Hand-over after visiting a contractor whose crews connect homes and repair street cabinets.

They need a portable, battery-powered fusion splicer for single optical fibres, with a built-in oven for the protection sleeves and a screen showing the fibre ends. We expect to sell 2,000 a year. It is a middle-priced product: cost matters, but not ahead of joint quality.

**Joints**
- Standard single-mode fibre, 0.125 mm glass, average loss 0.05 dB or less.
- Coatings of 0.25 and 0.9 mm, and 3 mm cord. Their cleavers leave 8 to 16 mm of bare glass.
- Every joint is proof-pulled with 2 N before it leaves the machine.
- Sleeves are 40 and 60 mm long, up to 4 mm across.

**Power and data**
- 100 joints on a charge, sleeves included.
- Their vans carry 15 V, 3 A adapters with a 5.5 × 2.1 mm barrel plug. Updates come over a micro USB lead.

**Size and carrying**
- Shut, with the strap taken off, it must fit a compartment 165 × 155 mm and 155 mm high.
- Under 2 kg with battery.
- It is worked hanging from a strap. The strap points together must hold a 50 N jerk.
- It gets dropped the last 0.3 m onto its feet.

**In use**
- Outdoors in dry weather, in wind up to 10 m/s.
- Fitters stand in front of it or behind it, and must be able to read the screen from both places.
- Whatever covers the joint must open with one finger, 8 N at most. The high voltage must be dead before a finger can reach in.
- Outside surfaces near the oven stay below 80 °C.
- Electrodes wear out. Fitters must change them on site without tools.

**Design reasoning**

**Half a micrometre**

The loss target decides the heart of the machine. For a light spot of 5.2 µm radius, a sideways offset d costs about 4.34 × (d/5.2)² dB, so 0.05 dB allows 0.56 µm. The cheap answer is two fixed V-grooves in line. But the glass diameter varies by 0.7 µm either way, which moves the axis in a 90 degree groove by 0.35 × √2 = 0.5 µm. Two fibres at opposite limits are 1 µm apart: 0.16 dB. Fixed grooves lose, so I align each joint actively.

Two cameras under the deck look at the fibre ends from directions 90 degrees apart, against red LEDs in the cover. One fibre moves along one camera's axis and the other along the second. That needs two actuators and two identical stages, where moving one fibre both ways would need stacked stages.

Each V-groove stands on two parallel spring-steel leaves, 10 wide, 0.2 thick and 16 mm free. A slide would bring play and stick-slip of the size I am trying to remove. At the full 0.2 mm travel the leaf stress is 3 × 193,000 × 0.2 × 0.2 / 16² = 90 MPa. Both leaves push back with 1.5 N. A return spring gives 4.7 N at 45 degrees, 3.3 N along the travel, so the stand stays on the actuator tip with about 1.8 N at worst. The actuator steps 0.05 µm. Cameras, actuators and leaves all sit in one V-shaped aluminium base, so the case can flex without disturbing them.

**Glass that slides, then gets pulled**

Shutting the cover lowers a sprung ceramic presser onto each bare fibre with 0.07 N. With friction of 0.35 on two groove walls and the presser, the drag is about 0.06 N. The glass is free over 13.9 mm between clamp and presser and buckles at about 0.09 N even if the presser end counts as pinned, so it slides before it bows.

The coated fibre lies in a zinc holder. A 7 N magnet, 16.2 mm from the lid's hinge, puts 7 × 16.2 / 11 = 10 N on the rubber pad. The pad begins 16 + 3 = 19 mm from the arc, to stay on the coating of a 16 mm cleave over the stage's whole travel. From 16.5 mm it would bear on bare glass if the fibre end were laid more than 0.5 mm short of the arc. The groove's step for the 0.9 buffer lies at 24 mm and leaves the pad 4.7 mm of grip on the coating; at 21.5 it would leave 2.2. The holder rides on a stage with 3 mm of travel, driven by an M3 × 0.5 screw and a geared stepper. A coil spring keeps one thread flank loaded. When the screw backs off, that spring makes the proof pull, less the friction. A spring with just 2.0 N when the stage is fully out would leave 2.0 − 0.06 = 1.94 N after the presser's drag alone. So I wind it from 0.4 mm wire with 20 working coils, 25.5 mm long when free: at 0.24 N/mm, 3.0 N with the stage fully out and 3.7 N fully in.

**Room for well, oven and screen**

The fibre runs across a body 116 × 120 mm. An oven in line with it would need 102 mm of well plus 111 mm of oven, against 165 at most. So the oven lies parallel behind the well.

A fixed screen on the deck loses too: the touch glass is 77 × 94 mm, and adding 77 to 116 gives 193 against 165. The screen hangs from the front edge instead and swings through 202 degrees, from nearly flat against the bumper to leaning back over the shut cover. Two friction hinges hold 0.5 N m; a 3 N touch at the glass's far edge, 93 mm from the hinge, makes 0.28.

Below the deck come the optics and feeds, then the control board, then the battery, 56 × 70 × 19 mm, in the base.

**Wind, high voltage and heat**

The wind cover closes the whole well. Foam pads seal round the fibres, and a sill with a hanging baffle closes the front. Two magnet pairs of 7 N sit 21 mm from the pivot and the lift tab 60.5 mm, so opening takes 14 × 21 / 60.5 = 4.9 N plus a little weight. A Hall switch at the free edge cuts the arc supply; I estimate that it drops out before that edge is 4 mm up.

Each electrode lies in a V under a cap with a captive thumb screw. Its button stops on the holder and sets the 2.4 mm gap, so a new one needs no gauge. Holder and cap are glass-filled PPS, which stands the heat of the arc.

The oven body is PPS as well. A folded aluminium channel, 62 long and 6.6 wide inside, takes both sleeves. Its screwed tongues clamp a 20 W ceramic heater onto thin ribs, and about 2 mm of air separates the channel from the outer walls.

**Making two thousand a year**

That volume pays for moulds. Base, deck, cover and display case are PC-ABS with 2 mm walls. Cross holes for inserts and pivots are drilled in jigs, which keeps slides out of the moulds. The four case panels are 1.2 mm aluminium, laser-cut and painted. With the side panels off, every lead to the control board can be plugged in from the sides. The alignment base, feed frames and stages are sawn from aluminium profile and machined where they locate something. Holders are die-cast, with their grooves and dowel holes cut in one set-up. The rubber bumper, keypad and flap are pressed. I buy the motors, actuators, cameras, screen, battery, arc supply, ceramics, electrodes and hinges.

**Order of assembly**

Leaves, stands, actuators and cameras go on the alignment base, with both V-grooves bonded last on one gauge; then the feed units are dowelled on. This unit hangs under the deck on four screws through brass sleeves, so no plastic creeps under the screws. Holders, electrodes and oven follow from above, then the screen and the cover. Arc supply, board and battery go in the base. The end panels join the two halves, the leads are plugged in, and the side panels and strap lugs close it.

**Against the brief**

- Loss of 0.05 dB: to be tested. The travel and step size allow it.
- Fibres: 0.25, 0.9 and 3 mm have their own groove steps. A 0.9 buffer must be cut back about 24.5 mm from the end, which leaves 49 mm without buffer, so those joints need the 60 mm sleeve. A 3 mm cord does not fit under the oven's end clamps, so its jacket must be cut back at least 52 mm and then ends outside the holder, which reaches 49 mm. That costs no hold, because the pad stops 30.5 mm from the arc and grips the cord's 0.9 buffer either way. Nor can a 4 mm sleeve slide over the cord, as 4 − 3 = 1 mm is too little for its steel rod and two walls; between two cords, one jacket must come off for 60 + 60 = 120 mm anyway, so that the sleeve can wait outside the case. Met, with the jackets cut back.
- Cleaves: 8 mm clears the V-groove block by 1.2 mm. At 16 mm the pad, which begins 19 mm from the arc, bears on coating alone even if the fibre end is laid 3 mm short. Met by the sizes; the pad's hold, against up to 3.7 N, is to be tested.
- Proof pull: 3.0 to 3.7 N before friction. With the stage fully out, 2 N on the fibre, 16 mm above the guide rods, and 3.0 N from the spring, 5 mm above them, tip the stage with 2 × 16 − 3 × 5 = 17 N mm. Over its 20 mm of guide that is 0.85 N at each end. With 0.5 N of weight and an assumed friction of 0.35, the rods drag with 0.35 × (2 × 0.85 + 0.5) = 0.77 N and the presser with 0.06. That uses 0.83 of the 1.0 N to spare, so by this sum the joint gets its 2 N with 0.17 N over, which a spring 6% weak would use up. To be tested, because the friction has to be measured and the spring wound to suit; where it is low, a joint is pulled with up to 3.7 N, which may break some that would stand 2.
- Sleeves: met, 60 mm in a channel 62 long and 4 mm in 6.6.
- 100 joints: 37.7 Wh. At 20 W for 40 s plus 4 W for 90 s, a joint takes 0.32 Wh, giving about 117 before losses in the supplies, which could use up that margin. To be tested; if it falls short, the pack needs more than its 3.4 Ah.
- Adapter: met, 40 W / 15 V = 2.7 A of 3 A, through a 5.5 × 2.1 mm socket. Micro USB: met, by the socket in the display's edge.
- Size: met, about 145 × 138 × 137 mm in 165 × 155 × 155.
- Mass: met by estimate, 1.7 kg against 2.
- Strap: met for the lugs; at 30 N straight outwards a lug's tongue sees 30 × 5 / 1.83 = 82 MPa, and 304 steel yields at about 205. The rings, the inserts in the deck and the bought hooks are to be tested.
- Fall of 0.3 m: to be tested. The battery door's screw heads are only 1.15 mm above the ground, and the rubber protects only the lower 30 mm. If the heads strike, the 4 mm of rubber under the base must be made thicker.
- Wind: to be tested.
- Screen from front and back: met with the cover shut. The open cover stands in the way of a raised screen, so from behind the need is then missed. This stays open: the contractor must say whether reading it with the cover shut is enough; if not, the cover's pivots must move.
- Cover force: met, about 5 N of the 8 allowed.
- Arc cut-out: to be tested.
- Outside below 80 °C: to be tested; I estimate 70. The polycarbonate oven window needs the same test.
- Electrodes without tools: met, by the captive thumb screws and the buttons that set the gap.
- Cost: not costed; moulds and bought parts must be priced before release.

I accept three trade-offs. The open cover lies over the five middle keys and part of the outer two. The battery needs a hex key. In transit the screen glass faces outwards, 1 mm below its rim.

design.py (build123d, millimetres) builds the pieces and their assembly, and ends with product, the parts list, where each made piece names the folder of its shop programs. Its other words: bodies: what moves as one, the first standing still; joins: how the copies of a body hold; joints: a tree, each at 0 in the pose drawn; stops: copies that meet at the end of a range; couples: gears, screws, belts and cables; followers: pushed along until they touch; springs: their two ends; cables: drawn only; order: each copy with the way it comes from, and how far; show: about six seconds of the product at work; bends: pressed aside as the other moves; yearly: how many are made in a year; spec: the ratings, loads, sizes and flows of such a product. Part 1 of 3:

FILE: design.py
"""Portable arc fusion splicer for single fibres. The fibre lies along y at x = 0; the screen is at +x."""
from math import cos, radians, sin, sqrt, tan

from build123d import *


# Case
HALF_X, HALF_Y, CORNER = 58, 60, 4
WALL, DRAFT, SHEET, PLAY = 2, 1, 1.2, 0.2
IN_X, IN_Y = HALF_X - SHEET, HALF_Y - SHEET
BASE_Z, BASE_TOP, PANEL_Z, SKIRT_Z, WELL_Z, DECK_Z = 4, 45.5, 36, 102, 106, 111.5
SEAM_Y, PAD = 53.5, 4.4
LOW_Z, SIDE_SCREWS_X, END_SCREW_Y = 41.5, (-25, 41), 49
HIGH_Z, HIGH_SCREW_Y = 94, 22
LUG_Z, LUG_SCREW_X, LUG_T, LUG_H, LUG_LENGTH = 99, 10.5, 1, 9, 30
CURL_Z, CURL_R, CURL, TONGUE = 108.5, 2, 300, 11
LAMPS, SOCKET = [(-35, 59.5), (-35, 53.5)], (-12, 53.5)
GUARD_X, GUARD_R, GUARD_Z = 68, 9, 30
BAY_X, BAY_Z, PACK, BAY_SLOT, BAY_SLOT_Y = -12, 24.5, (56, 70, 19), (12, 6), -28
BAY, BAY_KEY, BAY_KEY_Z = (PACK[0] + 1.2, PACK[1] + 1.2), (BAY_X + PACK[0] / 2, 20), 12.5
DOOR_SCREWS = [(BAY_X, y) for y in (-41, 41)]
BOARD_X, BOARD, BOARD_Z = -11, (80, 98, 1.6), 33
BOARD_SCREWS = [(BAY_X + x, y) for x in (-24, 24) for y in (-31, 31)]
ARC_X, ARC_Z, ARC_SCREW_Y = 38, 12, 29

# Screws and magnets
PILOT, CLEAR, M3_CLEAR, INSERT_D, BOSS, HEAD_SEAT = 1.75, 2.4, 3.4, 4, 5, 4.6
MAGNET_H, COVER_MAGNET, COVER_MAGNET_H, COVER_GAP, COVER_MAGNETS = 2, 4, 6, 0.2, [(16, y) for y in (-56, 56)]
SENSOR, SENSOR_SIZE, SENSOR_Z = (-21.5, 55), (4, 3, 1.5), 108.5  # at the free edge: 45 mT shut, 8 mT with the edge 4 up

# Fibre path
FIBRE_Z, GLASS_D, COATING_D, BUFFER_D, CORD_D, ELECTRODE_D, ARC_GAP = 112, 0.125, 0.25, 0.9, 3, 2, 2.4
WELL = [(25.5, 40), (19, 51), (-19, 51), (-25.5, 40)]
STEP_X, SEAL_Y, SEAL, SEAL_Z, SEAL_TOP, INLET_Z = -29.5, 56.5, (12, 4, 3), 109.2, 114.8, 113.5
CLAMP_X, CLAMP, THUMB, THUMB_Z = 16.5, (10, 18), (15.5, -5.3), 118.5
FIX, LEAD_HOLE, PEG, CAP_KEY, CLAMP_Z = (14.9, 5.5), (18.8, 5.5), (19, -5), (18.5, 8.4), 109.5
CONTACT_T, CONTACT_TOP = 0.15, FIBRE_Z - ELECTRODE_D / 2 + 0.2  # the electrode bends the contact down by 0.2
PLATE_SCREWS, PLATE_Z, PLATE_SEAT = [(x, 28.5) for x in (-18.5, 18.5)], 108.4, 107.5
HOOD_X, HOOD_SCREW_Y, HOOD_SEAT = 28.3, 8, 113
MOUNTS, MOUNT_SEAT, SLEEVE_D = [(x, s * y) for x, y in ((-31.5, 16.5), (31.5, 13)) for s in (-1, 1)], 110, 4.5
HOLDER_Z, HOLDER_TOP, HOLDER_PINS, HOLDER_SCREW_Y, HOLDER_SEAT = 109, FIBRE_Z, [(x, 39.5) for x in (-4.3, 4.3)], 44, 108.8
NOSE_Y, BUFFER_Y, CORD_Y, HOLDER_END, PIN_FIT = 13, 24, 31, 49, 2.02  # where the steps of the groove begin
LID_X, LID_Y, LID_Z, LID_HALF, CHEEK, GRIP_Y = -11, 27, 116, 8, 0.8, 19  # the pad begins behind 16 of bare glass and 3 of feed
LID_MAGNET_X, LID_MAGNET, LID_GAP = 5.2, (3, 10), 0.5  # 7 N, which is 10 N on the pad

# Alignment unit, in a frame turned 45 degrees about the fibre
ARM, ARM_T, UNIT_HALF, UNIT_TOP = -32, 12, 20, 100
LEAVES_X, LEAF, SLIT, SLIT_DEPTH = (-18, -26), (26, 10, 0.2), 0.4, 5
RETURN_Y, RETURN_Z, RETURN_SEAT, DOWEL = 7.5, 96.5, (4.4, 2), 3
STAND_Y, STAND_BACK, STAND_FOOT, NECK = 2.5, -29, -16, 3.5
PUSH_Y, PUSH_Z, ALIGN, NOSE_D, NOSE_PITCH, FOCUS = 8.5, -11, 0.2, 8, 0.75, 1

# Feed
FRAME_Y, FRAME_HALF, FRAME_Z, FRAME_SCREWS = (UNIT_HALF, 24, 47, 51.5), 12, (57, 72, 76, 103), [(x, 61.5) for x in (-5, 5)]
FRAME_PINS, FRAME_PIN_DEPTH = [(x, 64.5) for x in (-9, 9)], 6
FEED, STAGE_HALF, STAGE_Z, STAGE_TOP, NUT, NUT_D = 3, 9, 92, 107.5, 5, 6
STAGE_Y = FRAME_Y[1] + FEED
RODS, ROD_D, SPRING_Z, SPRING_HOLE, SPRING_DEPTH = [(x, 96) for x in (-5.5, 5.5)], 3, 101, 4.2, 10
DRIVE_Z, MOTOR_D, MOTOR_Y, MOTOR_SET_Y, PITCH = 84, 10, 38.5, 47, 0.5
HUB_Y, HUB, HUB_D, HUB_SET, THREAD_END, SCREW_END = 38.2, 5.5, 7, 2, 14, 17

# Wind cover
PIVOT_X, PIVOT_Z, LUG_R, LUG_Y, LUG_WALL, OPEN = 37, 118.5, 5.5, 48, 6, 128
RIM_Z, COVER_TOP, COVER_Y = 112, 134, 59
PRESSER_Y, PRESSER_Z, PRESSER_SEAT, PRESS = 4.3, 111.5, 120.5, 1.3
LAMP_Z, LAMP_BOARD, LAMP_SCREW_Y, LAMP_LEAD, CLIP, BLOCK_FLANGE = 126.5, (35, 30, 1), 11.5, (14, 8), (23, 8), 1
BAFFLE_Z, BAFFLE_FLAP, BAFFLE_TONGUE, BAFFLE_R, BAFFLE_BEND = 119.9, (7.1, 46), (10, 22), 1, OPEN - 90 - DRAFT
BADGE_X, BADGE, FOIL = 8.5, (35, 56, 9), 0.5

# Keys
KEY_X, KEYS_Y, KEY, KEY_TOP, OVERLAY = 49.3, (-43, -25.6, -12.8, 0, 12.8, 25.6, 43), (6, 8), 112.8, (13, 110, 0.3)
KEY_BOARD_X, KEY_BOARD, KEY_BOARD_Z, KEY_SCREWS = 44.5, (15.4, 100, 1.6), 103.5, [(41, y) for y in (-34, 0, 34)]
KEY_PLUG = (41, 17)

# Oven
OVEN_X, OVEN_Z, OVEN_TOP, OVEN_HALF, TROUGH_HALF = (-53, -36.5), 117, 122.5, 55.5, 35
TROUGH_X, TROUGH_Z, PLATFORM_Z, FLANGE_Z, FLANGE_SEAT = -44.75, 113.8, 115.5, 110.4, 108
OVEN_SCREWS, OVEN_LEAD = [(-33, y) for y in (-31, 31)], (TROUGH_X, -19)
CATCH_X, CATCH_Y, CATCH, CATCH_FOOT, CATCH_SLOT = -39, 44, (13, 5.5, 0.5), 3.6, (3.4, 6, 1.6)
CHANNEL, CHANNEL_R = (7.6, 62, 6.5, 0.5), 1  # takes sleeves of 40 and 60
HEATER, CHANNEL_TONGUE, CHANNEL_SCREW_Y, OVEN_PAD, OVEN_PAD_Z = (5, 62, 1), (4.4, 74), 34.5, (4, 10, 4), PLATFORM_Z - 0.15

# Display, in its own frame: x runs down the screen, z out of it
HINGE_X, HINGE_Z, TILT, EAR_Y, NECK_R, BACK_Z = 68.5, 105, 27, 41, 6.5, -7.5
SCREEN_X, SCREEN, CASE, GLASS, LEDGE = 52, (62, 81), (12.5, 96.5, 56.5), (16, 93, 47), (2.8, 4.4)
BACK_SCREWS = [(x, y) for x in (20, 70) for y in (-50.5, 50.5)]
FLAP_X, FLAP, TAG_X, TAG = 44, (17.5, 4.2), 5.8, (11, 61)
PORT_X, PORT, PORT_Y, TETHER_X, TETHER = FLAP_X - 2.2, (11, 7, 3.6), -54, FLAP_X + 6.8, 6
TAIL_X = 90.5
EAR_SCREWS_X, EAR_SEAT, SHAFT_D, BARREL_Y, BARREL_SCREWS_X, LEAF_T = (62, HINGE_X), 100.3, 4, 32, (6.5, 12), 1.5
EAR_MIDDLE, EAR_LEAD_Y = (EAR_Y + HALF_Y) / 2, 45.5

# Sockets on the control board, about its middle
PLUGS = dict(inlet=(-4, -44), battery=(-17, -44), power_lamp=(-33, -44), charge_lamp=(8, -44), heater=(-35, -20), arc=(34, -17),
             feed_1=(-6, 44), feed_2=(20, -44), push_1=(-35, 19), push_2=(32, -44), camera_1=(35, 23), camera_2=(35, 11),
             screen=(35, -2), keys=(30, 44), lamps=(17, 44), home_1=(6, 44), home_2=(-33, 44), cover=(35, -32))

X, Y, Z, CUT = Vector(1, 0, 0), Vector(0, 1, 0), Vector(0, 0, 1), Mode.SUBTRACT
SIDES = (1, -1)
ENDS = [Rot(0, 0, 0), Rot(0, 0, 180)]
VEE = Pos(0, 0, FIBRE_Z) * Rot(0, -45, 0)


# Sketches and features
def outline(points, r=0, grow=0):
    if sum(a[0] * b[1] - a[1] * b[0] for a, b in zip(points, points[1:] + points[:1])) < 0:
        points = points[::-1]
    with BuildSketch(mode=Mode.PRIVATE) as sketch:
        Polygon(*points, align=None)
        if grow:
            offset(amount=grow, kind=Kind.INTERSECTION)
        if r:
            fillet(sketch.vertices(), r)
    return sketch.face()


def rect(x0, x1, y0, y1, r=0):
    return outline([(x0, y0), (x1, y0), (x1, y1), (x0, y1)], r)


def centred(x, y, length, width, r=0):
    return rect(x - length / 2, x + length / 2, y - width / 2, y + width / 2, r)


def both_sides(points):
    return points + [(x, -y) for x, y in reversed(points)]


def circles(points, d):
    return [Face(Wire.make_circle(d / 2, Plane((x, y, 0)))) for x, y in points]


def hexagon(r):
    return outline([(r * cos(radians(a)), r * sin(radians(a))) for a in range(0, 360, 60)])


def pad(faces, z0, z1, draft=0, mode=Mode.ADD):
    """Extrudes plan faces from z0 to z1, narrowing by the draft."""
    way = (0, 0, abs(z1 - z0))
    bodies = [Solid.extrude_taper(face, way, draft) if draft else Solid.extrude(face, way) for face in (faces if isinstance(faces, list) else [faces])]
    if bodies:
        add([(body if z1 > z0 else body.mirror(Plane.XY)).translate((0, 0, z0)) for body in bodies], mode=mode)


def across(face, y0, y1, mode=Mode.ADD):
    """Extrudes a face drawn in x and z from y0 to y1."""
    add(Solid.extrude(Plane.XZ.offset(-y0) * face, (0, y1 - y0, 0)), mode=mode)


def along(face, x0, x1, mode=Mode.ADD):
    """Extrudes a face drawn in y and z from x0 to x1."""
    add(Solid.extrude(Plane.YZ.offset(x0) * face, (x1 - x0, 0, 0)), mode=mode)


def rod(start, way, d, length, mode=Mode.ADD):
    add(Solid.make_cylinder(d / 2, length, Plane(start, z_dir=way)), mode=mode)


def bore(holes):
    """holes: (mouth, direction, diameter, depth)"""
    add([Solid.make_cylinder(d / 2, depth, Plane(mouth, z_dir=way)) for mouth, way, d, depth in holes], mode=CUT)


def turned(profile):
    """Revolves (radius, z) points about z."""
    add(Solid.revolve(Plane.XZ * outline(profile), 360, Axis.Z))


def flat(face, thickness, holes=()):
    with BuildPart() as piece:
        pad(face, 0, thickness)
        pad(list(holes), 0, thickness, mode=CUT)
    return piece.part


def at(point, way=Z):
    return Plane(point, z_dir=way).location


def in_vee(x, z):
    """A point below the fibre, in the alignment unit's frame."""
    return (x + z) / sqrt(2), (z - x) / sqrt(2)


# Case: places of the inserts, on the inner face of the panels
LOW_INSERTS = [(Vector(x, s * IN_Y, LOW_Z), s * Y) for s in SIDES for x in SIDE_SCREWS_X] + [(Vector(s * IN_X, t * END_SCREW_Y, LOW_Z), s * X) for s in SIDES for t in SIDES]
HIGH_INSERTS = [(Vector(s * IN_X, t * HIGH_SCREW_Y, HIGH_Z), s * X) for s in SIDES for t in SIDES]
LUG_INSERTS = [(Vector(t * LUG_SCREW_X, s * IN_Y, LUG_Z), s * Y) for s in SIDES for t in SIDES]


def insert_holes(inserts):
    return [(p, -way, INSERT_D, PAD + 1) for p, way in inserts]


def insert_pad(p, way, inset=0):
    c = p - way * (PAD / 2 + inset)
    return centred(c.X, c.Y, *((8, PAD) if way.Y else (PAD, 8)))


def base_form():
    with BuildPart() as form:
        pad(centred(0, 0, 2 * IN_X, 2 * IN_Y, CORNER - SHEET), BASE_TOP, BASE_Z, 0.6)
    return form.part


def make_base(drilled=True):
    floor, bay = BASE_Z + WALL, centred(BAY_X, 0, *BAY, 1)
    with BuildPart() as base:
        add(base_form())
        pad(centred(0, 0, 2 * (IN_X - WALL), 2 * (IN_Y - WALL), 1), BASE_TOP, floor, 0.6, CUT)
        pad([insert_pad(p, way, 0.5) for p, way in LOW_INSERTS], floor, BASE_TOP, 0.6)
        # battery bay, open below, with the board's bosses on its roof
        pad(centred(BAY_X, 0, BAY[0] + 2 * WALL, BAY[1] + 2 * WALL, 3), floor, BAY_Z + WALL, DRAFT)
        pad(circles(BOARD_SCREWS, BOSS + 0.5), BAY_Z + WALL, BOARD_Z, DRAFT)
        arc_screws = [(ARC_X, s * ARC_SCREW_Y) for s in SIDES]
        pad(circles(DOOR_SCREWS, 2 * INSERT_D) + circles(arc_screws, BOSS), floor, ARC_Z, DRAFT)
        pad(bay, BASE_Z, BAY_Z, DRAFT, CUT)
        pad(centred(*BAY_KEY, 4, WALL), BAY_Z, BAY_KEY_Z, DRAFT)  # a rib that lets the pack in one way only
        pad(centred(BAY_X, BAY_SLOT_Y, *BAY_SLOT, 1), BAY_Z, BAY_Z + WALL, mode=CUT)
        pad(circles(BOARD_SCREWS, PILOT), BOARD_Z, BAY_Z + 1.5, mode=CUT)
        pad(circles(arc_screws, PILOT), ARC_Z, floor, mode=CUT)
        pad(circles(DOOR_SCREWS, INSERT_D), BASE_Z, ARC_Z - 2, mode=CUT)
        if drilled:
            bore(insert_holes(LOW_INSERTS))
    return base.part


def make_bumper():
    rear, half, rail, guards = -62, 64, 6, (-34, 46)
    with BuildPart() as bumper:
        with BuildSketch(Plane.XZ) as side:
            add(rect(rear, GUARD_X, 0, GUARD_Z))
            fillet(side.vertices().group_by(Axis.Y)[-1].sort_by(Axis.X)[-1], GUARD_R)
            fillet(side.vertices().group_by(Axis.Y)[-1].sort_by(Axis.X)[0], 4)
            add(rect(*guards, rail, GUARD_Z + 1), mode=CUT)
            fillet([v for v in side.vertices() if round(v.X) in guards], 3)
        extrude(amount=half, both=True)
        pad(centred((rear + GUARD_X) / 2, 0, GUARD_X - rear, 2 * half, 2), 0, GUARD_Z, mode=Mode.INTERSECT)
        add(base_form(), mode=CUT)
        pad(centred(0, 0, 96, 102, 6), 0, BASE_Z, mode=CUT)
        pad([centred(62.3, y, 4, 34, 1.5) for y in (-39, 0, 39)], 0, 21, DRAFT, CUT)
        # sunk panels in the corner guards
        for s in SIDES:
            across(outline([(51, 4), (GUARD_X + 1, 4), (GUARD_X + 1, GUARD_Z + 1), (54, GUARD_Z + 1), (54, 25), (51, 25)]), s * half, s * (half - 1.2), CUT)
            across(rect(-54, guards[0] - 4, 4, 24, 2), s * half, s * (half - 1.2), CUT)
    return bumper.part


def side_holes(side):
    """(x, z, diameter); the left panel also takes the lamps and the socket."""
    screws = [(x, LOW_Z, M3_CLEAR) for x in SIDE_SCREWS_X] + [(s * LUG_SCREW_X, LUG_Z, M3_CLEAR) for s in SIDES]
    return screws + ([(*p, 3.2) for p in LAMPS] + [(*SOCKET, 8.3)] if side < 0 else [])


def make_side_panel(side):
    with BuildPart() as panel:
        pad(centred(0, 0, 2 * HALF_X, 2 * HALF_Y, CORNER), PANEL_Z, SKIRT_Z)
        pad(centred(0, 0, 2 * IN_X, 2 * IN_Y, CORNER - SHEET), PANEL_Z, SKIRT_Z, mode=CUT)
        pad(rect(-HALF_X, HALF_X, side * SEAM_Y, -side * HALF_Y), PANEL_Z, SKIRT_Z, mode=CUT)
        bore([((x, side * HALF_Y, z), -side * Y, d, SHEET) for x, z, d in side_holes(side)])
    return panel.part


def make_end_panel():
    holes = [(s * y, z - PANEL_Z) for s in SIDES for y, z in ((END_SCREW_Y, LOW_Z), (HIGH_SCREW_Y, HIGH_Z))]
    return flat(rect(PLAY - SEAM_Y, SEAM_Y - PLAY, 0, SKIRT_Z - PANEL_Z), SHEET, circles(holes, M3_CLEAR))


def make_battery_door():
    return flat(centred(BAY_X, 0, PACK[0] + 8, 92, 4), SHEET, circles(DOOR_SCREWS, M3_CLEAR))


def make_battery_pad():
    return flat(centred(0, 0, 40, 40, 2), 2)


def make_power_label():
    return flat(rect(-39.5, -4.8, 45, 64.5, 1.5), OVERLAY[2], circles(LAMPS, 3) + circles([SOCKET], 8.1))


def make_lug():
    outer = CURL_R + LUG_T
    with BuildPart() as lug:
        across(centred(0, 0, LUG_LENGTH, LUG_H, 1), 0, LUG_T)
        across(rect(-TONGUE / 2, TONGUE / 2, 0, CURL_Z - LUG_Z), 0, LUG_T)
        revolve(Plane.XY.offset(CURL_Z - LUG_Z) * rect(-TONGUE / 2, TONGUE / 2, 0, LUG_T), Axis((0, outer, CURL_Z - LUG_Z), -X), CURL)
        bore([((s * LUG_SCREW_X, 0, 0), Y, M3_CLEAR, LUG_T) for s in SIDES])
    return lug.part


RING_WIRE, RING_BAR, RING_CORNER, RING_SIDE, RING_LEAN, RING_GAP = 1.6, 6, 2.5, 3, 22, 3  # the gap lies in the lug's curl
RING_R = RING_BAR + RING_CORNER
RING_BENDS = [(RING_CORNER, 90, RING_SIDE), (RING_R, 180, RING_SIDE), (RING_CORNER, 90, RING_BAR - RING_GAP / 2)]


def make_ring():
    with BuildPart() as ring:
        with BuildLine(Plane.XZ) as path:
            leg = Line((RING_GAP / 2, 0), (RING_BAR, 0))
            for r, angle, run in RING_BENDS:
                bend = JernArc(leg @ 1, leg % 1, r, -angle)
                leg = Line(bend @ 1, bend @ 1 + (bend % 1) * run)
        with BuildSketch(Plane.YZ.offset(RING_GAP / 2)):
            Circle(RING_WIRE / 2)
        sweep(path=path.wire())
    return ring.part


# Deck
DECK_HOLES = insert_holes(HIGH_INSERTS + LUG_INSERTS) + [((PIVOT_X, s * HALF_Y, PIVOT_Z), -s * Y, 7, 4) for s in SIDES]
DECK_HOLES += [((PIVOT_X, s * (LUG_Y + LUG_WALL + 0.5), PIVOT_Z), -s * Y, 5, LUG_WALL + 1) for s in SIDES]
DECK_HOLES += [((x, y, MOUNT_SEAT), -Z, SLEEVE_D, MOUNT_SEAT - UNIT_TOP + 2) for x, y in MOUNTS]


def turned_about(points):
    """The points, and their like at the other end of the machine."""
    return points + [(-x, -y) for x, y in points]


def arch(x, z, r, foot):
    """A round top on drafted flanks, drawn in x and z."""
    spread = r + (z - foot) * tan(radians(DRAFT))
    with BuildSketch(mode=Mode.PRIVATE) as sketch:
        with BuildLine():
            Polyline((x - r, z), (x - spread, foot), (x + spread, foot), (x + r, z))
            ThreePointArc((x + r, z), (x, z + r), (x - r, z))
        make_face()
    return sketch.face()

def make_deck(drilled=True):
    under, floor, lip, well = DECK_Z - WALL, WELL_Z - WALL, SKIRT_Z - 3, turned_about(WELL)
    with BuildPart() as deck:
        pad(centred(0, 0, 2 * HALF_X, 2 * HALF_Y, CORNER), SKIRT_Z, DECK_Z, DRAFT)
        pad(centred(0, 0, 2 * IN_X, 2 * IN_Y, CORNER - SHEET), SKIRT_Z, lip)
        # ears for the display's hinges
        for s in SIDES:
            with BuildPart(mode=Mode.PRIVATE) as ear:
                pad(rect(HALF_X - CORNER - 1, HINGE_X + NECK_R + 0.1, s * EAR_Y, s * HALF_Y), SKIRT_Z, DECK_Z, DRAFT)
                fillet(ear.edges().filter_by(Axis.Y).group_by(Axis.Z)[-1].sort_by(Axis.X)[-1], NECK_R)
            add(ear.part)
            with BuildPart(mode=Mode.PRIVATE) as room:
                pad(rect(HALF_X + 1, HINGE_X + NECK_R - WALL, s * (EAR_Y + WALL), s * (HALF_Y - WALL)), SKIRT_Z, under, DRAFT)
                fillet(room.edges().filter_by(Axis.Y).group_by(Axis.Z)[-1].sort_by(Axis.X)[-1], NECK_R - WALL)
            add(room.part, mode=CUT)
            pad(centred(HINGE_X, s * (EAR_Y + 1), SHAFT_D + 0.6, 4), SKIRT_Z, HINGE_Z + SHAFT_D / 2 + PLAY, DRAFT, CUT)
        # the step that the oven stands on, between sloping cheeks
        pad(centred(0, 0, 2 * IN_X - 3, 2 * IN_Y - 3, 1.5), lip, floor, DRAFT, CUT)
        pad(rect(STEP_X + WALL, IN_X - 1.6, 1.6 - IN_Y, IN_Y - 1.6, 1.4), floor, under, DRAFT, CUT)
        pad(rect(-HALF_X - 1, STEP_X, -57.3, 57.3), DECK_Z, WELL_Z, DRAFT, CUT)
        across(outline([(-HALF_X - 1, WELL_Z), (-42, WELL_Z), (-36.5, DECK_Z), (-HALF_X - 1, DECK_Z)]), -HALF_Y, HALF_Y, CUT)
        # well and rim
        pad(outline(well, 3, WALL + 0.1), under, floor, DRAFT)
        pad(outline(well, 3, 1.5), DECK_Z, DECK_Z + 1.5)
        pad(outline(well, 2), DECK_Z + 1.5, WELL_Z, DRAFT, CUT)
        pad(rect(-19, -11.2, -52, -41, 0.8), WELL_Z, DECK_Z, DRAFT)
        pad(rect(-17, -13.2, -50, -43), floor, under, DRAFT, CUT)
        pad([centred(0, 0, 22, 18, 2), centred(0, 0, 2 * NECK + 1.2, 27, 0.5)], WELL_Z, floor, mode=CUT)  # the narrow ends stop a pushed stand
        pad([rect(-STAGE_HALF - 0.5, STAGE_HALF + 0.5, s * (FRAME_Y[1] - 1), s * (FRAME_Y[2] + 1), 1) for s in SIDES], WELL_Z, floor, mode=CUT)
        # fibre inlets
        pad([centred(0, s * 52, 10, 4) for s in SIDES] + [centred(27, 0, 4, 22)], DECK_Z, DECK_Z + 1.5, mode=CUT)
        pad([centred(0, s * 55.2, 15, 5) for s in SIDES], under, SEAL_Z - 1.6)
        pad([centred(0, s * SEAL_Y, SEAL[0] + 0.4, SEAL[1] + 0.4) for s in SIDES], DECK_Z, SEAL_Z, mode=CUT)
        pad([centred(0, s * 55.5, CORD_D + 1, 11) for s in SIDES], DECK_Z, FIBRE_Z - CORD_D / 2 - PLAY, mode=CUT)
        pad([centred(t * 8, s * 57.3, 3, 5) for s in SIDES for t in SIDES], DECK_Z, INLET_Z, 25)  # the shut cover rests on these
        # a sill that closes the gap under the cover's front
        across(outline([(38.8, DECK_Z), (41.2, 112.8), (42.3, 112.8), (42.4, DECK_Z)]), -LUG_Y - 0.5, LUG_Y + 0.5)
        # lugs for the cover's pivots
        for s in SIDES:
            with BuildPart(mode=Mode.PRIVATE) as lug:
                across(arch(PIVOT_X, PIVOT_Z, LUG_R, DECK_Z), s * (LUG_Y - 1), s * HALF_Y)
                pad(rect(PIVOT_X - 9, PIVOT_X + 9, s * (LUG_Y - 0.1), s * (HALF_Y - 0.17)), DECK_Z, PIVOT_Z + LUG_R + 1, DRAFT, Mode.INTERSECT)
            add(lug.part)
            with BuildPart(mode=Mode.PRIVATE) as room:
                across(arch(PIVOT_X, PIVOT_Z, LUG_R - 1.7, under), s * LUG_Y, s * HALF_Y)
                pad(rect(PIVOT_X - 9, PIVOT_X + 9, s * (LUG_Y + LUG_WALL - 0.2), s * (IN_Y - 1.8)), under, PIVOT_Z + LUG_R, DRAFT, Mode.INTERSECT)
            add(room.part, mode=CUT)
        # tabs and bosses underneath
        for p, way in HIGH_INSERTS + LUG_INSERTS:
            pad(insert_pad(p, way, -0.1), floor if p.X < STEP_X else under, p.Z - 4, 0.6)
        pad([centred(x, y, 7, 7.5) for x, y in COVER_MAGNETS], under, DECK_Z - COVER_MAGNET_H - 1, DRAFT)
        plate, fix = turned_about(PLATE_SCREWS), turned_about([FIX])
        hood, ears = [(HOOD_X, s * HOOD_SCREW_Y) for s in SIDES], [(x, s * EAR_MIDDLE) for s in SIDES for x in EAR_SCREWS_X]
        for points, top, foot in ((plate + OVEN_SCREWS + fix, floor, 99.6), (hood, under, floor), (KEY_SCREWS, under, KEY_BOARD_Z + KEY_BOARD[2]), (ears, under, HINGE_Z + LEAF_T / 2)):
            pad(circles(points, BOSS), top, foot, DRAFT)
        for x, half in zip(EAR_SCREWS_X, (2, 0.8)):
            pad([rect(HALF_X, x, s * EAR_MIDDLE - half, s * EAR_MIDDLE + half) for s in SIDES], under, HINGE_Z + LEAF_T / 2, DRAFT)
        pad([rect(26.5, x, y - 3, y + 3) for x, y in MOUNTS if x > 0], under, floor, DRAFT)
        for x, y in MOUNTS:
            pad(circles([(x, y)], 7.8), under if x > 0 else floor, UNIT_TOP, DRAFT)
            if x < 0:
                pad(circles([(x, y)], 8.6), WELL_Z, DECK_Z, DRAFT)
            pad(circles([(x, y)], 6.2), DECK_Z, MOUNT_SEAT, mode=CUT)
            pad(circles([(x, y)], M3_CLEAR), UNIT_TOP, SKIRT_Z, mode=CUT)
            pad(circles([(x, y)], M3_CLEAR + 0.25), DECK_Z, SKIRT_Z, 0.6, CUT)
        pad(circles(plate + OVEN_SCREWS + fix, PILOT + 0.05), WELL_Z, 100.4, 0.6, CUT)
        pad(circles(hood, PILOT + 0.05), DECK_Z, floor + 1, 0.6, CUT)
        pad(circles(KEY_SCREWS + ears, PILOT + 0.1), SKIRT_Z, DECK_Z - 1.1, 0.6, CUT)
        pad(circles(COVER_MAGNETS, COVER_MAGNET + 0.3), DECK_Z, DECK_Z - COVER_MAGNET_H, 0.6, CUT)
        pad(centred(*SENSOR, SENSOR_SIZE[0] + PLAY, SENSOR_SIZE[1] + PLAY), under, SENSOR_Z + SENSOR_SIZE[2], mode=CUT)
        # keypad, and ways for the leads
        pad(centred(KEY_X, 0, OVERLAY[0] + PLAY, OVERLAY[1] + PLAY, 1.5), DECK_Z, DECK_Z - OVERLAY[2], mode=CUT)
        pad([centred(KEY_X, y, KEY[0] + 0.6, KEY[1] + 0.6, 1.3) for y in KEYS_Y] + [centred(29, 0, 2.6, 7, 0.5)], DECK_Z, under, mode=CUT)
        pad(circles(turned_about([LEAD_HOLE]), 2.6) + circles(turned_about([PEG]), 2.15) + circles([OVEN_LEAD], 5), WELL_Z, floor, mode=CUT)
        pad(centred(HALF_X - 1, EAR_LEAD_Y, 6, 4), lip, under - 0.8, DRAFT, CUT)
        if drilled:
            bore(DECK_HOLES)
    return deck.part


def make_well_plate():
    with BuildPart() as plate:
        pad(rect(-24, 24, 10, 38.5, 2.5), WELL_Z, PLATE_Z)
        pad([rect(-11.5, 11.5, 8, 17.5, 1.5), rect(-STAGE_HALF - 0.5, STAGE_HALF + 0.5, FRAME_Y[1] - 1, 41, 1)], WELL_Z, PLATE_Z, mode=CUT)
        pad(circles(PLATE_SCREWS, CLEAR), WELL_Z, PLATE_Z, mode=CUT)
        pad(circles(PLATE_SCREWS, HEAD_SEAT + 0.4), PLATE_SEAT, PLATE_Z, mode=CUT)
    return plate.part


HOOD_LEAD = [((HOOD_X + 1.8, 0, 121), -X, 2.4, 1.8)]  # lets the lamp lead out above the swing of the baffle


def make_lead_hood(drilled=True):
    with BuildPart() as hood:
        pad(centred(HOOD_X, 0, BOSS, 2 * HOOD_SCREW_Y + BOSS, 2.4), DECK_Z, HOOD_SEAT)
        pad(centred(HOOD_X - 1.1, 0, 5.6, 11, 0.8), DECK_Z, 124, DRAFT)
        fillet(hood.edges().filter_by(Axis.Y).group_by(Axis.Z)[-1].sort_by(Axis.X)[-1], 0.6)
        pad(centred(HOOD_X - 1, 0, 3, 8), DECK_Z, 122.6, DRAFT, CUT)
        pad(circles([(HOOD_X, s * HOOD_SCREW_Y) for s in SIDES], CLEAR), DECK_Z, HOOD_SEAT, mode=CUT)
        if drilled:
            bore(HOOD_LEAD)
    return hood.part


def make_keymat():
    web = DECK_Z - WALL
    with BuildPart() as mat:
        pad(centred(KEY_X - 1, 0, KEY[0] + 2.2, 98, 0.5), web - 0.8, web)
        pad([centred(KEY_X, y, *KEY, 1) for y in KEYS_Y], web, KEY_TOP, 2)
        pad([centred(KEY_X - 1, y, 6, 1.6) for y in (-48, -34, -19.2, -6.4, 6.4, 19.2, 34, 48)], web - 0.8, KEY_BOARD_Z + KEY_BOARD[2], DRAFT)
        pad(circles([(KEY_X, y) for y in KEYS_Y], 2), web - 0.8, KEY_BOARD_Z + KEY_BOARD[2] + 2.7)  # pips over switches 2.5 high
    return mat.part


def make_key_overlay():
    return flat(centred(0, 0, *OVERLAY[:2], 1.4), OVERLAY[2], [centred(0, y, KEY[0] + 0.2, KEY[1] + 0.2, 1.1) for y in KEYS_Y])


def make_seal():  # open-cell polyurethane, 10 kPa at 40% squeeze
    return flat(centred(0, 0, *SEAL[:2], 0.5), SEAL[2])


def groove(z, d, height=1):
    """A 90 degree V, drawn in x and z, in which a round of diameter d lies with its axis at z."""
    apex = z - d / sqrt(2)
    return outline([(-height, apex + height), (0, apex), (height, apex + height)])


# Electrodes. Each holder swivels on its peg; it is set under the cameras, with a gauge rod in both V seats, and then screwed down
THUMB_TAP, CAP_TAP = [((*THUMB, FIBRE_Z), -Z, 3, FIBRE_Z - WELL_Z + 1)], [((*THUMB, THUMB_Z), -Z, 3, 3)]


def make_electrode_holder(drilled=True):
    front, back, end, seat = CLAMP_X - CLAMP[0] / 2, CLAMP_X + CLAMP[0] / 2, CLAMP[1] / 2 - 1, CONTACT_TOP - CONTACT_T
    with BuildPart() as holder:
        pad(centred(CLAMP_X, 0, *CLAMP, 1), WELL_Z, FIBRE_Z, DRAFT)
        pad(centred(CLAMP_X, 0, CLAMP[0] - 2.4, CLAMP[1] - 2.4, 0.5), FIBRE_Z, CLAMP_Z, mode=CUT)
        # two lands with the V seat, and bosses for thumb screw and contact
        pad([rect(front + 1, front + 2, -2.5, 2), rect(back - 2, back - 1, -2.5, 2), rect(front + 1, THUMB[0] + 2.8, -end, -2.4)], CLAMP_Z, FIBRE_Z)
        pad(rect(front + 1, FIX[0] + 2.4, FIX[1] - 2.2, end), CLAMP_Z, seat)
        along(groove(FIBRE_Z, ELECTRODE_D, 2), front, back, CUT)
        pad(centred(*CAP_KEY, 3, 2), FIBRE_Z, FIBRE_Z - 1.2, mode=CUT)
        pad(circles([PEG], 2), WELL_Z, WELL_Z - 1.8)
        pad(circles([FIX, LEAD_HOLE], 2.6) + circles([THUMB], 2.2), WELL_Z, FIBRE_Z, mode=CUT)
        if drilled:
            bore(THUMB_TAP)
    return holder.part


def make_contact():  # a leaf under the electrode and a tab for the lead, both shut in by the cap
    x, y = FIX
    tab, left, right = LEAD_HOLE[0] + 1, CLAMP_X - 2, CLAMP_X + 0.7
    leaf = [(x - 2, y + 2), (x - 2, y - 2), (left, y - 2), (left, -1), (right, -1), (right, y - 1), (tab, y - 1), (tab, y + 2)]
    return flat(outline(leaf, 0.3), CONTACT_T, circles([FIX], CLEAR))


def make_electrode_cap(drilled=True):
    foot, top = FIBRE_Z + 0.3, 117.3
    with BuildPart() as cap:
        pad(centred(CLAMP_X, 0, *CLAMP, 1), foot, top, DRAFT)
        chamfer(cap.edges().group_by(Axis.Z)[-1], 0.9)
        pad(circles([THUMB], 6), top - 1, THUMB_Z)
        pad(centred(CLAMP_X, 0.7 - CLAMP[1] / 2, 6, 1), foot, FIBRE_Z)  # heel
        pad(centred(*CAP_KEY, 2.85, 1), foot, FIBRE_Z - 0.9)  # key, which takes the thumb screw's torque
        pad(centred(CLAMP_X, 0, 12, ELECTRODE_D + 0.6), foot, FIBRE_Z + ELECTRODE_D / 2, mode=CUT)
        pad([rect(FIX[0] - 2.25, LEAD_HOLE[0] + 1.5, 2.7, FIX[1] + 2.25, 0.5), centred(CLAMP_X + 3, -4.8, 1.6, 4.6, 0.5)], foot, top - 1.8, DRAFT, CUT)
        pad([centred(CLAMP_X + x, 0.3, 2.2, 2.2) for x in (-2, 2)], top, top - 1.5, mode=CUT)
        pad(circles([THUMB], 3.4), foot, THUMB_Z - 2, DRAFT, CUT)  # the thread above it keeps the thumb screw captive
        if drilled:
            bore(CAP_TAP)
    return cap.part


THUMB_PROFILE = [(0, -12), (1.2, -12), (1.5, -11.7), (1.5, -6.5), (1.1, -6.5), (1.1, 0), (2.45, 0), (2.5, 2.5), (3.5, 2.5), (3.45, 6), (3, 6.5), (0, 6.5)]
PIVOT_PROFILE = [(0, -10.6), (1.1, -10.6), (1.4, -10.3), (1.4, -LUG_WALL), (1.6, -LUG_WALL), (2, 0.4 - LUG_WALL), (2, -1.1), (1.5, -1.1), (1.5, 0), (3.4, 0), (3.4, 5.5), (3.1, 5.8), (0, 5.8)]
SCREW_PROFILE = [(0, 0), (HUB_D / 2, 0), (HUB_D / 2, HUB), (1.1, HUB), (1.1, HUB + 1), (1.5, HUB + 1), (1.5, THREAD_END - 0.3), (1.2, THREAD_END), (0.97, THREAD_END), (0.97, SCREW_END), (0, SCREW_END)]
NUT_PROFILE = [(1.5, 0), (NUT_D / 2 - 0.02, 0), (NUT_D / 2 - 0.02, NUT - 0.3), (NUT_D / 2 - 0.3, NUT), (1.5, NUT)]
SLOT, HUB_BORE = 1, (3, 4.2)
FEED_SPRING, PRESSER_SPRING = (4, 0.4, FEED + SPRING_DEPTH), (3.5, 0.15, LAMP_Z - PRESSER_Z - 10)  # outside, wire, fitted length


def make_thumb_screw():
    with BuildPart() as screw:
        turned(THUMB_PROFILE)
        (r, foot), top = THUMB_PROFILE[-4], THUMB_PROFILE[-1][1]
        pad(circles([(p.position.X, p.position.Y) for p in PolarLocations(r + 0.2, 20)], 0.9), top, foot, DRAFT, CUT)  # grip
    return screw.part


# Fibre holders
HOLDER_HOLES = [((s * LID_X, LID_Y - 7, LID_Z), Y, 2, 14) for s in SIDES]
LID_HOLES = [((0, -LID_HALF, 0), Y, 2.1, 2 * LID_HALF)]
LID_FOOT, LID_TOP, LID_END, LID_PLATE = -2.5, 4.5, 24, (15, 13)


def make_holder(drilled=True):
    with BuildPart() as holder:
        pad(rect(-10.5, 10.5, 16, HOLDER_END, 3), HOLDER_Z, HOLDER_TOP, DRAFT)
        pad(rect(-15.2, 15.2, 17.5, 36.5, 1), HOLDER_Z, HOLDER_TOP, DRAFT)
        pad(rect(-4.5, 4.5, NOSE_Y, 18, 1), HOLDER_Z, HOLDER_TOP, DRAFT)
        pad(rect(0.5 - STAGE_HALF, STAGE_HALF - 0.5, STAGE_Y, FRAME_Y[2], 1), HOLDER_Z, STAGE_TOP, DRAFT)
        for s in SIDES:
            with BuildPart(mode=Mode.PRIVATE) as knuckle:
                across(arch(s * LID_X, LID_Z, 2.2, HOLDER_TOP), LID_Y - 7, LID_Y + 7)
                pad(centred(0, LID_Y, 40, 12.6), HOLDER_TOP, LID_Z + 3, DRAFT, Mode.INTERSECT)
            add(knuckle.part)
            # ribs and posts that lead the fibre into its groove
            pad(outline([(s * x, y) for x, y in ((1.7, 38.2), (2.9, 38.2), (3, 41), (4.8, 47), (3.6, 47), (1.8, 41))]), HOLDER_TOP, HOLDER_TOP + 2.5)
            pad(centred(s * 3, NOSE_Y + 1.6, 1.8, 2, 0.4), HOLDER_TOP, HOLDER_TOP + 1.5)
            pad(rect(s * 0.6, s * 2.2, GRIP_Y - 0.3, BUFFER_Y - 0.8), HOLDER_TOP, HOLDER_TOP - 0.4, mode=CUT)  # so that the pad bears on the fibre
        # one groove in three steps on one axis: 3 mm cord or drop cable, 0.9 buffer, 0.25 coating
        across(centred(0, FIBRE_Z, CORD_D + PLAY, CORD_D, 0.5), CORD_Y, HOLDER_END + 1, CUT)
        pad(circles([(0, HOLDER_SCREW_Y)], 2.3), STAGE_TOP, LID_Z, mode=CUT)
        pad(circles([(0, HOLDER_SCREW_Y)], 4.4), HOLDER_TOP, HOLDER_SEAT, DRAFT, CUT)
        pad([centred(s * LID_MAGNET_X, LID_Y, *(size + PLAY for size in LID_MAGNET)) for s in SIDES], HOLDER_TOP, HOLDER_TOP - MAGNET_H, mode=CUT)
        if drilled:
            across(groove(FIBRE_Z, BUFFER_D), BUFFER_Y, CORD_Y + 1, CUT)
            add(Solid.make_cone(0, 1, 1, Plane((0, BUFFER_Y, FIBRE_Z - BUFFER_D / sqrt(2)))), mode=CUT)
            across(groove(FIBRE_Z, COATING_D), NOSE_Y - 1, BUFFER_Y, CUT)
            bore(HOLDER_HOLES + [((x, y, HOLDER_TOP), -Z, PIN_FIT, HOLDER_TOP - STAGE_TOP) for x, y in HOLDER_PINS])
    return holder.part


def make_holder_lid(drilled=True):
    boss, magnet = HOLDER_TOP + LID_GAP - LID_Z, LID_MAGNET_X - LID_X
    with BuildPart() as lid:
        pad(rect(-2.6, LID_END, -LID_HALF, LID_HALF), LID_FOOT, LID_TOP, 0.6)
        chamfer(lid.edges().filter_by(Axis.Y).group_by(Axis.Z)[-1].sort_by(Axis.X)[-1], 1)
        pad(rect(-4, LID_END + 2, -6.55, 6.55), LID_FOOT, 2.7, DRAFT, CUT)
        pad(rect(-4, -1.2, -6.45, 6.45), 2.7, LID_TOP, mode=CUT)
        # seats of the pad and the magnet, cored under the plate
        pad(rect(-LID_X - 2, magnet + 2.8, -7, 7), 2.7, LID_FOOT, DRAFT)
        pad(centred(magnet, 0, 5.2, 12.6), LID_FOOT, boss)
        pad(centred(magnet, 0, *(size + PLAY for size in LID_MAGNET)), boss, boss + MAGNET_H, mode=CUT)
        pad(rect(-LID_X - 0.2, magnet + 1.2, -5.5, 5.5, 0.5), LID_TOP, boss + MAGNET_H + 1.2, DRAFT, CUT)
        pad(centred(-LID_X, 0, LID_PLATE[0] + PLAY, LID_PLATE[1] + PLAY, 0.8), LID_TOP, LID_TOP - 0.4, mode=CUT)
        if drilled:
            bore(LID_HOLES)
    return lid.part


def make_lid_plate():
    return flat(centred(0, 0, *LID_PLATE, 0.8), FOIL)


def make_lid_cheek():
    return flat(outline([(-2.4, -2.3), (2.4, -2.3), (4.5, 1), (15, 1), (17, -2.3), (22.5, -2.3), (22.5, 3), (21, 4), (-2.4, 4)], 0.8), CHEEK, circles([(0, 0)], 2.2))


def make_grip_pad():  # its front step presses on the coating, its rear step on the buffer
    with BuildPart() as grip:
        pad(rect(-1.7, 1.7, GRIP_Y, CORD_Y - 0.5, 0.5), LID_Z + LID_FOOT, FIBRE_Z + BUFFER_D / 2 - 0.15)
        pad(rect(-1.7, 1.7, GRIP_Y, BUFFER_Y - 0.3, 0.5), LID_Z + LID_FOOT, FIBRE_Z)
    return grip.part


# Alignment unit
ARM_END, OUTER = 7, ARM - ARM_T
UNIT_ARM = [(OUTER, OUTER + 9), (OUTER, ARM_END), in_vee((OUTER - ARM_END) / sqrt(2), UNIT_TOP - FIBRE_Z), in_vee((ARM - ARM_END) / sqrt(2), UNIT_TOP - FIBRE_Z), (ARM, ARM_END)]
UNIT_SECTION = UNIT_ARM + [(ARM, ARM)] + [(z, x) for x, z in reversed(UNIT_ARM)]
UNIT_TAPS = [((in_vee(x, UNIT_TOP - FIBRE_Z)[0], y, in_vee(x, UNIT_TOP - FIBRE_Z)[1]), (-1, 0, -1), 3, 8) for x, y in MOUNTS]
END_TAPS, END_TAP_DEPTH = [in_vee(x, z - FIBRE_Z) for x, z in FRAME_SCREWS], 8
END_PINS = [in_vee(x, z - FIBRE_Z) for x, z in FRAME_PINS]
NOSES = [(0, 0), (PUSH_Y, PUSH_Z)]

LOCK_X, LOCK_DEPTH = ARM - ARM_T / 2, 9  # a camera slides and turns in its bore to focus and level its view; a set screw then locks it

LOCKS = {1: (LOCK_X, UNIT_HALF, 0), -1: (0, -UNIT_HALF, LOCK_X)}
POST_X = ((ARM_END - ARM) / sqrt(2), (ARM_END - OUTER) / sqrt(2))
RETURN_X = NECK - RETURN_SEAT[1]
RETURN_SPRING = (4.2, 0.5, POST_X[0] - RETURN_X)


def return_hole(side, x, d, depth):
    """A level hole on the line of a return spring, in the alignment unit's frame."""
    u, w = in_vee(side * x, RETURN_Z - FIBRE_Z)
    return (u, side * RETURN_Y, w), (-side, 0, side), d, depth


RETURN_PINS, STAND_HOLES = [return_hole(s, POST_X[1], DOWEL, POST_X[1] - POST_X[0]) for s in SIDES], [return_hole(1, NECK, *RETURN_SEAT)]
STAND_SECTION = [(STAND_BACK, STAND_FOOT), (STAND_FOOT + NECK * sqrt(2), STAND_FOOT), in_vee(NECK, -NECK), in_vee(-NECK, -NECK), (-6 - NECK * sqrt(2), -6), (STAND_BACK, -6)]


def make_alignment_base():
    with BuildPart() as base:
        across(outline(UNIT_SECTION, 0.5), -UNIT_HALF, UNIT_HALF)
        for x in LEAVES_X:
            across(centred(x, ARM, SLIT, 2 * SLIT_DEPTH), -UNIT_HALF, UNIT_HALF, CUT)
            across(centred(ARM, x, 2 * SLIT_DEPTH, SLIT), -UNIT_HALF, UNIT_HALF, CUT)
        bore([((ARM, y, z), -X, NOSE_D, ARM_T) for y, z in NOSES] + [((z, -y, ARM), -Z, NOSE_D, ARM_T) for y, z in NOSES])
        bore(UNIT_TAPS + [((x, s * UNIT_HALF, z), -s * Y, 3, END_TAP_DEPTH) for x, z in END_TAPS for s in SIDES])
        bore(RETURN_PINS + [((x, s * UNIT_HALF, z), -s * Y, DOWEL, FRAME_PIN_DEPTH + 0.5) for x, z in END_PINS for s in SIDES])
        bore([(LOCKS[s], -s * Y, d, depth) for s in SIDES for d, depth in ((M3_CLEAR, LOCK_DEPTH), (3, UNIT_HALF))])
    return base.part


def stand_outline():
    with BuildSketch() as sketch:
        add(outline(STAND_SECTION))
        fillet([sketch.vertices().sort_by_distance((*STAND_SECTION[4], 0))[0]], 4)
    return sketch.face()


def make_stand():
    with BuildPart() as stand:
        across(stand_outline(), STAND_Y, STAND_Y + LEAF[1])
        for x in LEAVES_X:
            across(centred(x, STAND_FOOT, SLIT, 2 * SLIT_DEPTH), STAND_Y, STAND_Y + LEAF[1], CUT)
        bore(STAND_HOLES)
    return stand.part


def make_leaf():
    return flat(rect(0, LEAF[0], 0, LEAF[1], 0.3), LEAF[2])


# Feed
FRAME_SECTION = [(FRAME_Y[0], FRAME_Z[0]), (FRAME_Y[1], FRAME_Z[0]), (FRAME_Y[1], FRAME_Z[1]), (FRAME_Y[3], FRAME_Z[1]), (FRAME_Y[3], FRAME_Z[3]), (FRAME_Y[2], FRAME_Z[3]),
                 (FRAME_Y[2], STAGE_Z - 1), (43, STAGE_Z - 1), (43, FRAME_Z[2]), (FRAME_Y[1], FRAME_Z[2]), (FRAME_Y[1], FRAME_Z[3]), (FRAME_Y[0], FRAME_Z[3])]
STAGE_FOOT, PIN_DEPTH, STAGE_TAP = DRIVE_Z - 5, 4.5, 6
STAGE_SECTION = [(STAGE_Y, STAGE_FOOT), (STAGE_Y + NUT, STAGE_FOOT), (STAGE_Y + NUT, STAGE_Z), (FRAME_Y[2], STAGE_Z), (FRAME_Y[2], STAGE_TOP), (STAGE_Y, STAGE_TOP)]


def make_feed_frame():
    depth = FRAME_Y[3] - FRAME_Y[0]
    with BuildPart() as frame:
        along(outline(FRAME_SECTION, 0.5), -FRAME_HALF, FRAME_HALF)
        bore([((x, FRAME_Y[0], z), Y, ROD_D, depth) for x, z in RODS] + [((x, FRAME_Y[0], z), Y, M3_CLEAR, 5) for x, z in FRAME_SCREWS])
        bore([((x, FRAME_Y[0], z), Y, DOWEL, 5) for x, z in FRAME_PINS])
        bore([((0, FRAME_Y[3], DRIVE_Z), -Y, MOTOR_D, 10), ((0, FRAME_Y[0], DRIVE_Z), Y, 2, 5), ((0, MOTOR_SET_Y, FRAME_Z[1]), Z, 3, 8)])
    return frame.part


def make_stage():
    with BuildPart() as stage:
        along(outline(STAGE_SECTION, 0.5), -STAGE_HALF, STAGE_HALF)
        bore([((x, STAGE_Y, z), Y, ROD_D, FRAME_Y[2] - STAGE_Y) for x, z in RODS])
        bore([((0, STAGE_Y, DRIVE_Z), Y, NUT_D, NUT), ((0, STAGE_Y, SPRING_Z), Y, SPRING_HOLE, SPRING_DEPTH)])
        bore([((x, y, STAGE_TOP), -Z, 2, PIN_DEPTH) for x, y in HOLDER_PINS] + [((0, HOLDER_SCREW_Y, STAGE_TOP), -Z, 2, STAGE_TAP)])
    return stage.part


def make_feed_nut():
    with BuildPart() as nut:
        turned(NUT_PROFILE)
    return nut.part


def make_lead_screw():
    with BuildPart() as screw:
        turned(SCREW_PROFILE)
        bore([((0, 0, 0), Z, *HUB_BORE), ((0, 0, HUB_SET), X, 2, HUB_D)])
    return screw.part


# Wind cover, drawn shut
FRONT = Vector(sin(radians(OPEN)), -cos(radians(OPEN)))
COVER_HOLES = [((PIVOT_X, s * LUG_Y, PIVOT_Z), -s * Y, 3, 5.5) for s in SIDES]


def front_x(z, reach=LUG_R):
    """The cover's sloping front, which lies level when the cover is open."""
    return PIVOT_X + (reach - FRONT.Y * (z - PIVOT_Z)) / FRONT.X


def cover_form(wall=0, r=0):
    """The cover's body, or the room a wall inside it: a drafted plan under sloping facets."""
    plan = both_sides([(PIVOT_X + LUG_R, COVER_Y), (-23.5, COVER_Y), (-30, 40)])
    # the sculpted roof is made of flat facets with blended edges
    facets = [((front_x(COVER_TOP), 0, COVER_TOP), (FRONT.X, 0, FRONT.Y)), ((-19, 0, COVER_TOP), (-1, 0, 1.1))]
    facets += [((0, s * 37, COVER_TOP), (0, s * 0.58, 1)) for s in SIDES] + [((-12, s * 37, COVER_TOP), (-0.62, s * 0.36, 1)) for s in SIDES]
    with BuildPart() as form:
        pad(outline(plan, 0, -wall), RIM_Z - 0.01 * wall, COVER_TOP - wall, DRAFT)
        for point, normal in facets:
            split(bisect_by=Plane(point, z_dir=normal).offset(-wall), keep=Keep.BOTTOM)
        if r:
            fillet([e for e in form.edges() if e.center().Z > RIM_Z + 1], r)
        pad([rect(27 - wall, 50, s * (LUG_Y - 0.7 - wall), s * 70) for s in SIDES], COVER_TOP, RIM_Z - 1, DRAFT, CUT)
    return form.part


def badge(grow=0):
    length, width, corner = BADGE
    x0, x1, y = BADGE_X - length / 2, BADGE_X + length / 2, width / 2
    return outline(both_sides([(x1, y - corner), (x1 - corner, y), (x0 + corner, y), (x0, y - corner)]), 2, grow)


def make_wind_cover(drilled=True):
    under, stop = COVER_TOP - WALL, PIVOT_Z - DECK_Z
    lamp_screws, board_top = [(0, s * LAMP_SCREW_Y) for s in SIDES], LAMP_Z + LAMP_BOARD[2]
    with BuildPart() as inside:
        pad(circles(COVER_MAGNETS, 6.8), 126, RIM_Z, 0.6)
        pad([rect(-7.6, 7.6, s * (SEAL_Y - 2.2), s * COVER_Y) for s in SIDES], 126, INLET_Z, DRAFT)
        pad([rect(PIVOT_X - 3.5, PIVOT_X + 4.5, s * (LUG_Y - 4.9), s * LUG_Y) for s in SIDES], 130, RIM_Z, 0.6)
        pad(circles(lamp_screws, BOSS), COVER_TOP - 1, board_top, DRAFT)
        pad(circles([SENSOR], 5.6), 126, RIM_Z, 0.6)
        add(cover_form(1), mode=Mode.INTERSECT)
    with BuildPart() as scoops:
        pad([outline([(x, s * y) for x, y in ((5, 40), (23, 40), (23, 55), (-7, 55), (-7, 51), (3, 46))], 1.5) for s in SIDES], 120, COVER_TOP)
        pad(outline(both_sides([(45, 29.5), (34, 29.5), (28, 21)]), 1.5), 121.5, COVER_TOP)
        add(cover_form(0.6), mode=CUT)
    with BuildPart() as cover:
        add(cover_form(r=2))
        # lift tab, and the two shoulders on which the open cover rests
        with BuildPart(mode=Mode.PRIVATE) as tab:
            pad(centred(-23.5, 0, 3.8, 32), 126, 136.5, DRAFT)
            fillet(tab.edges().group_by(Axis.Z)[-1], 1.4)
        add(tab.part)
        for s in SIDES:
            with BuildPart(mode=Mode.PRIVATE) as shoulder:
                pad(rect(27, PIVOT_X + 0.5, s * 30.3, s * 36), 125, COVER_TOP, DRAFT)
                across(outline([(front_x(120, stop), 120), (front_x(140, stop), 140), (60, 140), (60, 120)]), -40, 40, CUT)
            add(shoulder.part)
        add(cover_form(WALL), mode=CUT)
        add(inside.part)
        add(scoops.part, mode=CUT)
        pad(badge(PLAY / 2), COVER_TOP, COVER_TOP - FOIL, mode=CUT)
        # the lower edge swings 0.3 clear of the sill; the baffle closes its notch, and seals close the inlets
        across(outline([(37.4, RIM_Z - 0.5), (43.5, RIM_Z - 0.5), (43.5, 115.6), (40.4, 112.75)]), -LUG_Y, LUG_Y, CUT)
        pad(rect(36, 45, -21, 21), RIM_Z, 116.5, DRAFT, CUT)
        pad([centred(0, s * 57, 20, 8) for s in SIDES], RIM_Z, INLET_Z, mode=CUT)
        pad([centred(0, s * 57, SEAL[0] + 0.4, 8) for s in SIDES], RIM_Z, SEAL_TOP, mode=CUT)
        pad(circles(COVER_MAGNETS, COVER_MAGNET + 0.3), RIM_Z, DECK_Z + COVER_GAP + COVER_MAGNET_H, 0.6, CUT)
        pad(circles(COVER_MAGNETS, 2.6), RIM_Z, 120, mode=CUT)
        pad(circles([SENSOR], 3 + PLAY), RIM_Z, RIM_Z + MAGNET_H, mode=CUT)
        pad(circles([SENSOR], 2), RIM_Z, 118, DRAFT, CUT)
        pad(circles(lamp_screws, PILOT), board_top, under + 0.5, mode=CUT)
        if drilled:
            bore(COVER_HOLES)
    return cover.part


def make_cover_badge():
    return flat(badge(), FOIL)


def make_baffle():
    """A flap that hangs behind the cover's notch, down to the sill, on a tongue that follows the sloping wall."""
    (flap, wide), (tongue, narrow), t, bend = BAFFLE_FLAP, BAFFLE_TONGUE, OVERLAY[2], radians(BAFFLE_BEND)
    knee = Vector(-t / 2 * tan(bend / 2), t / 2)
    with BuildPart() as baffle:
        across(bent([(-flap, t / 2), knee, knee + Vector(cos(bend), sin(bend)) * tongue], t, BAFFLE_R), -narrow / 2, narrow / 2)
        pad(rect(-flap, -BAFFLE_R, -wide / 2, wide / 2), 0, t)
    return baffle.part


def make_pivot_screw():
    with BuildPart() as screw:
        turned(PIVOT_PROFILE)
        pad(centred(0, 0, 8, SLOT), PIVOT_PROFILE[-1][1], PIVOT_PROFILE[-1][1] - SLOT, mode=CUT)
    return screw.part
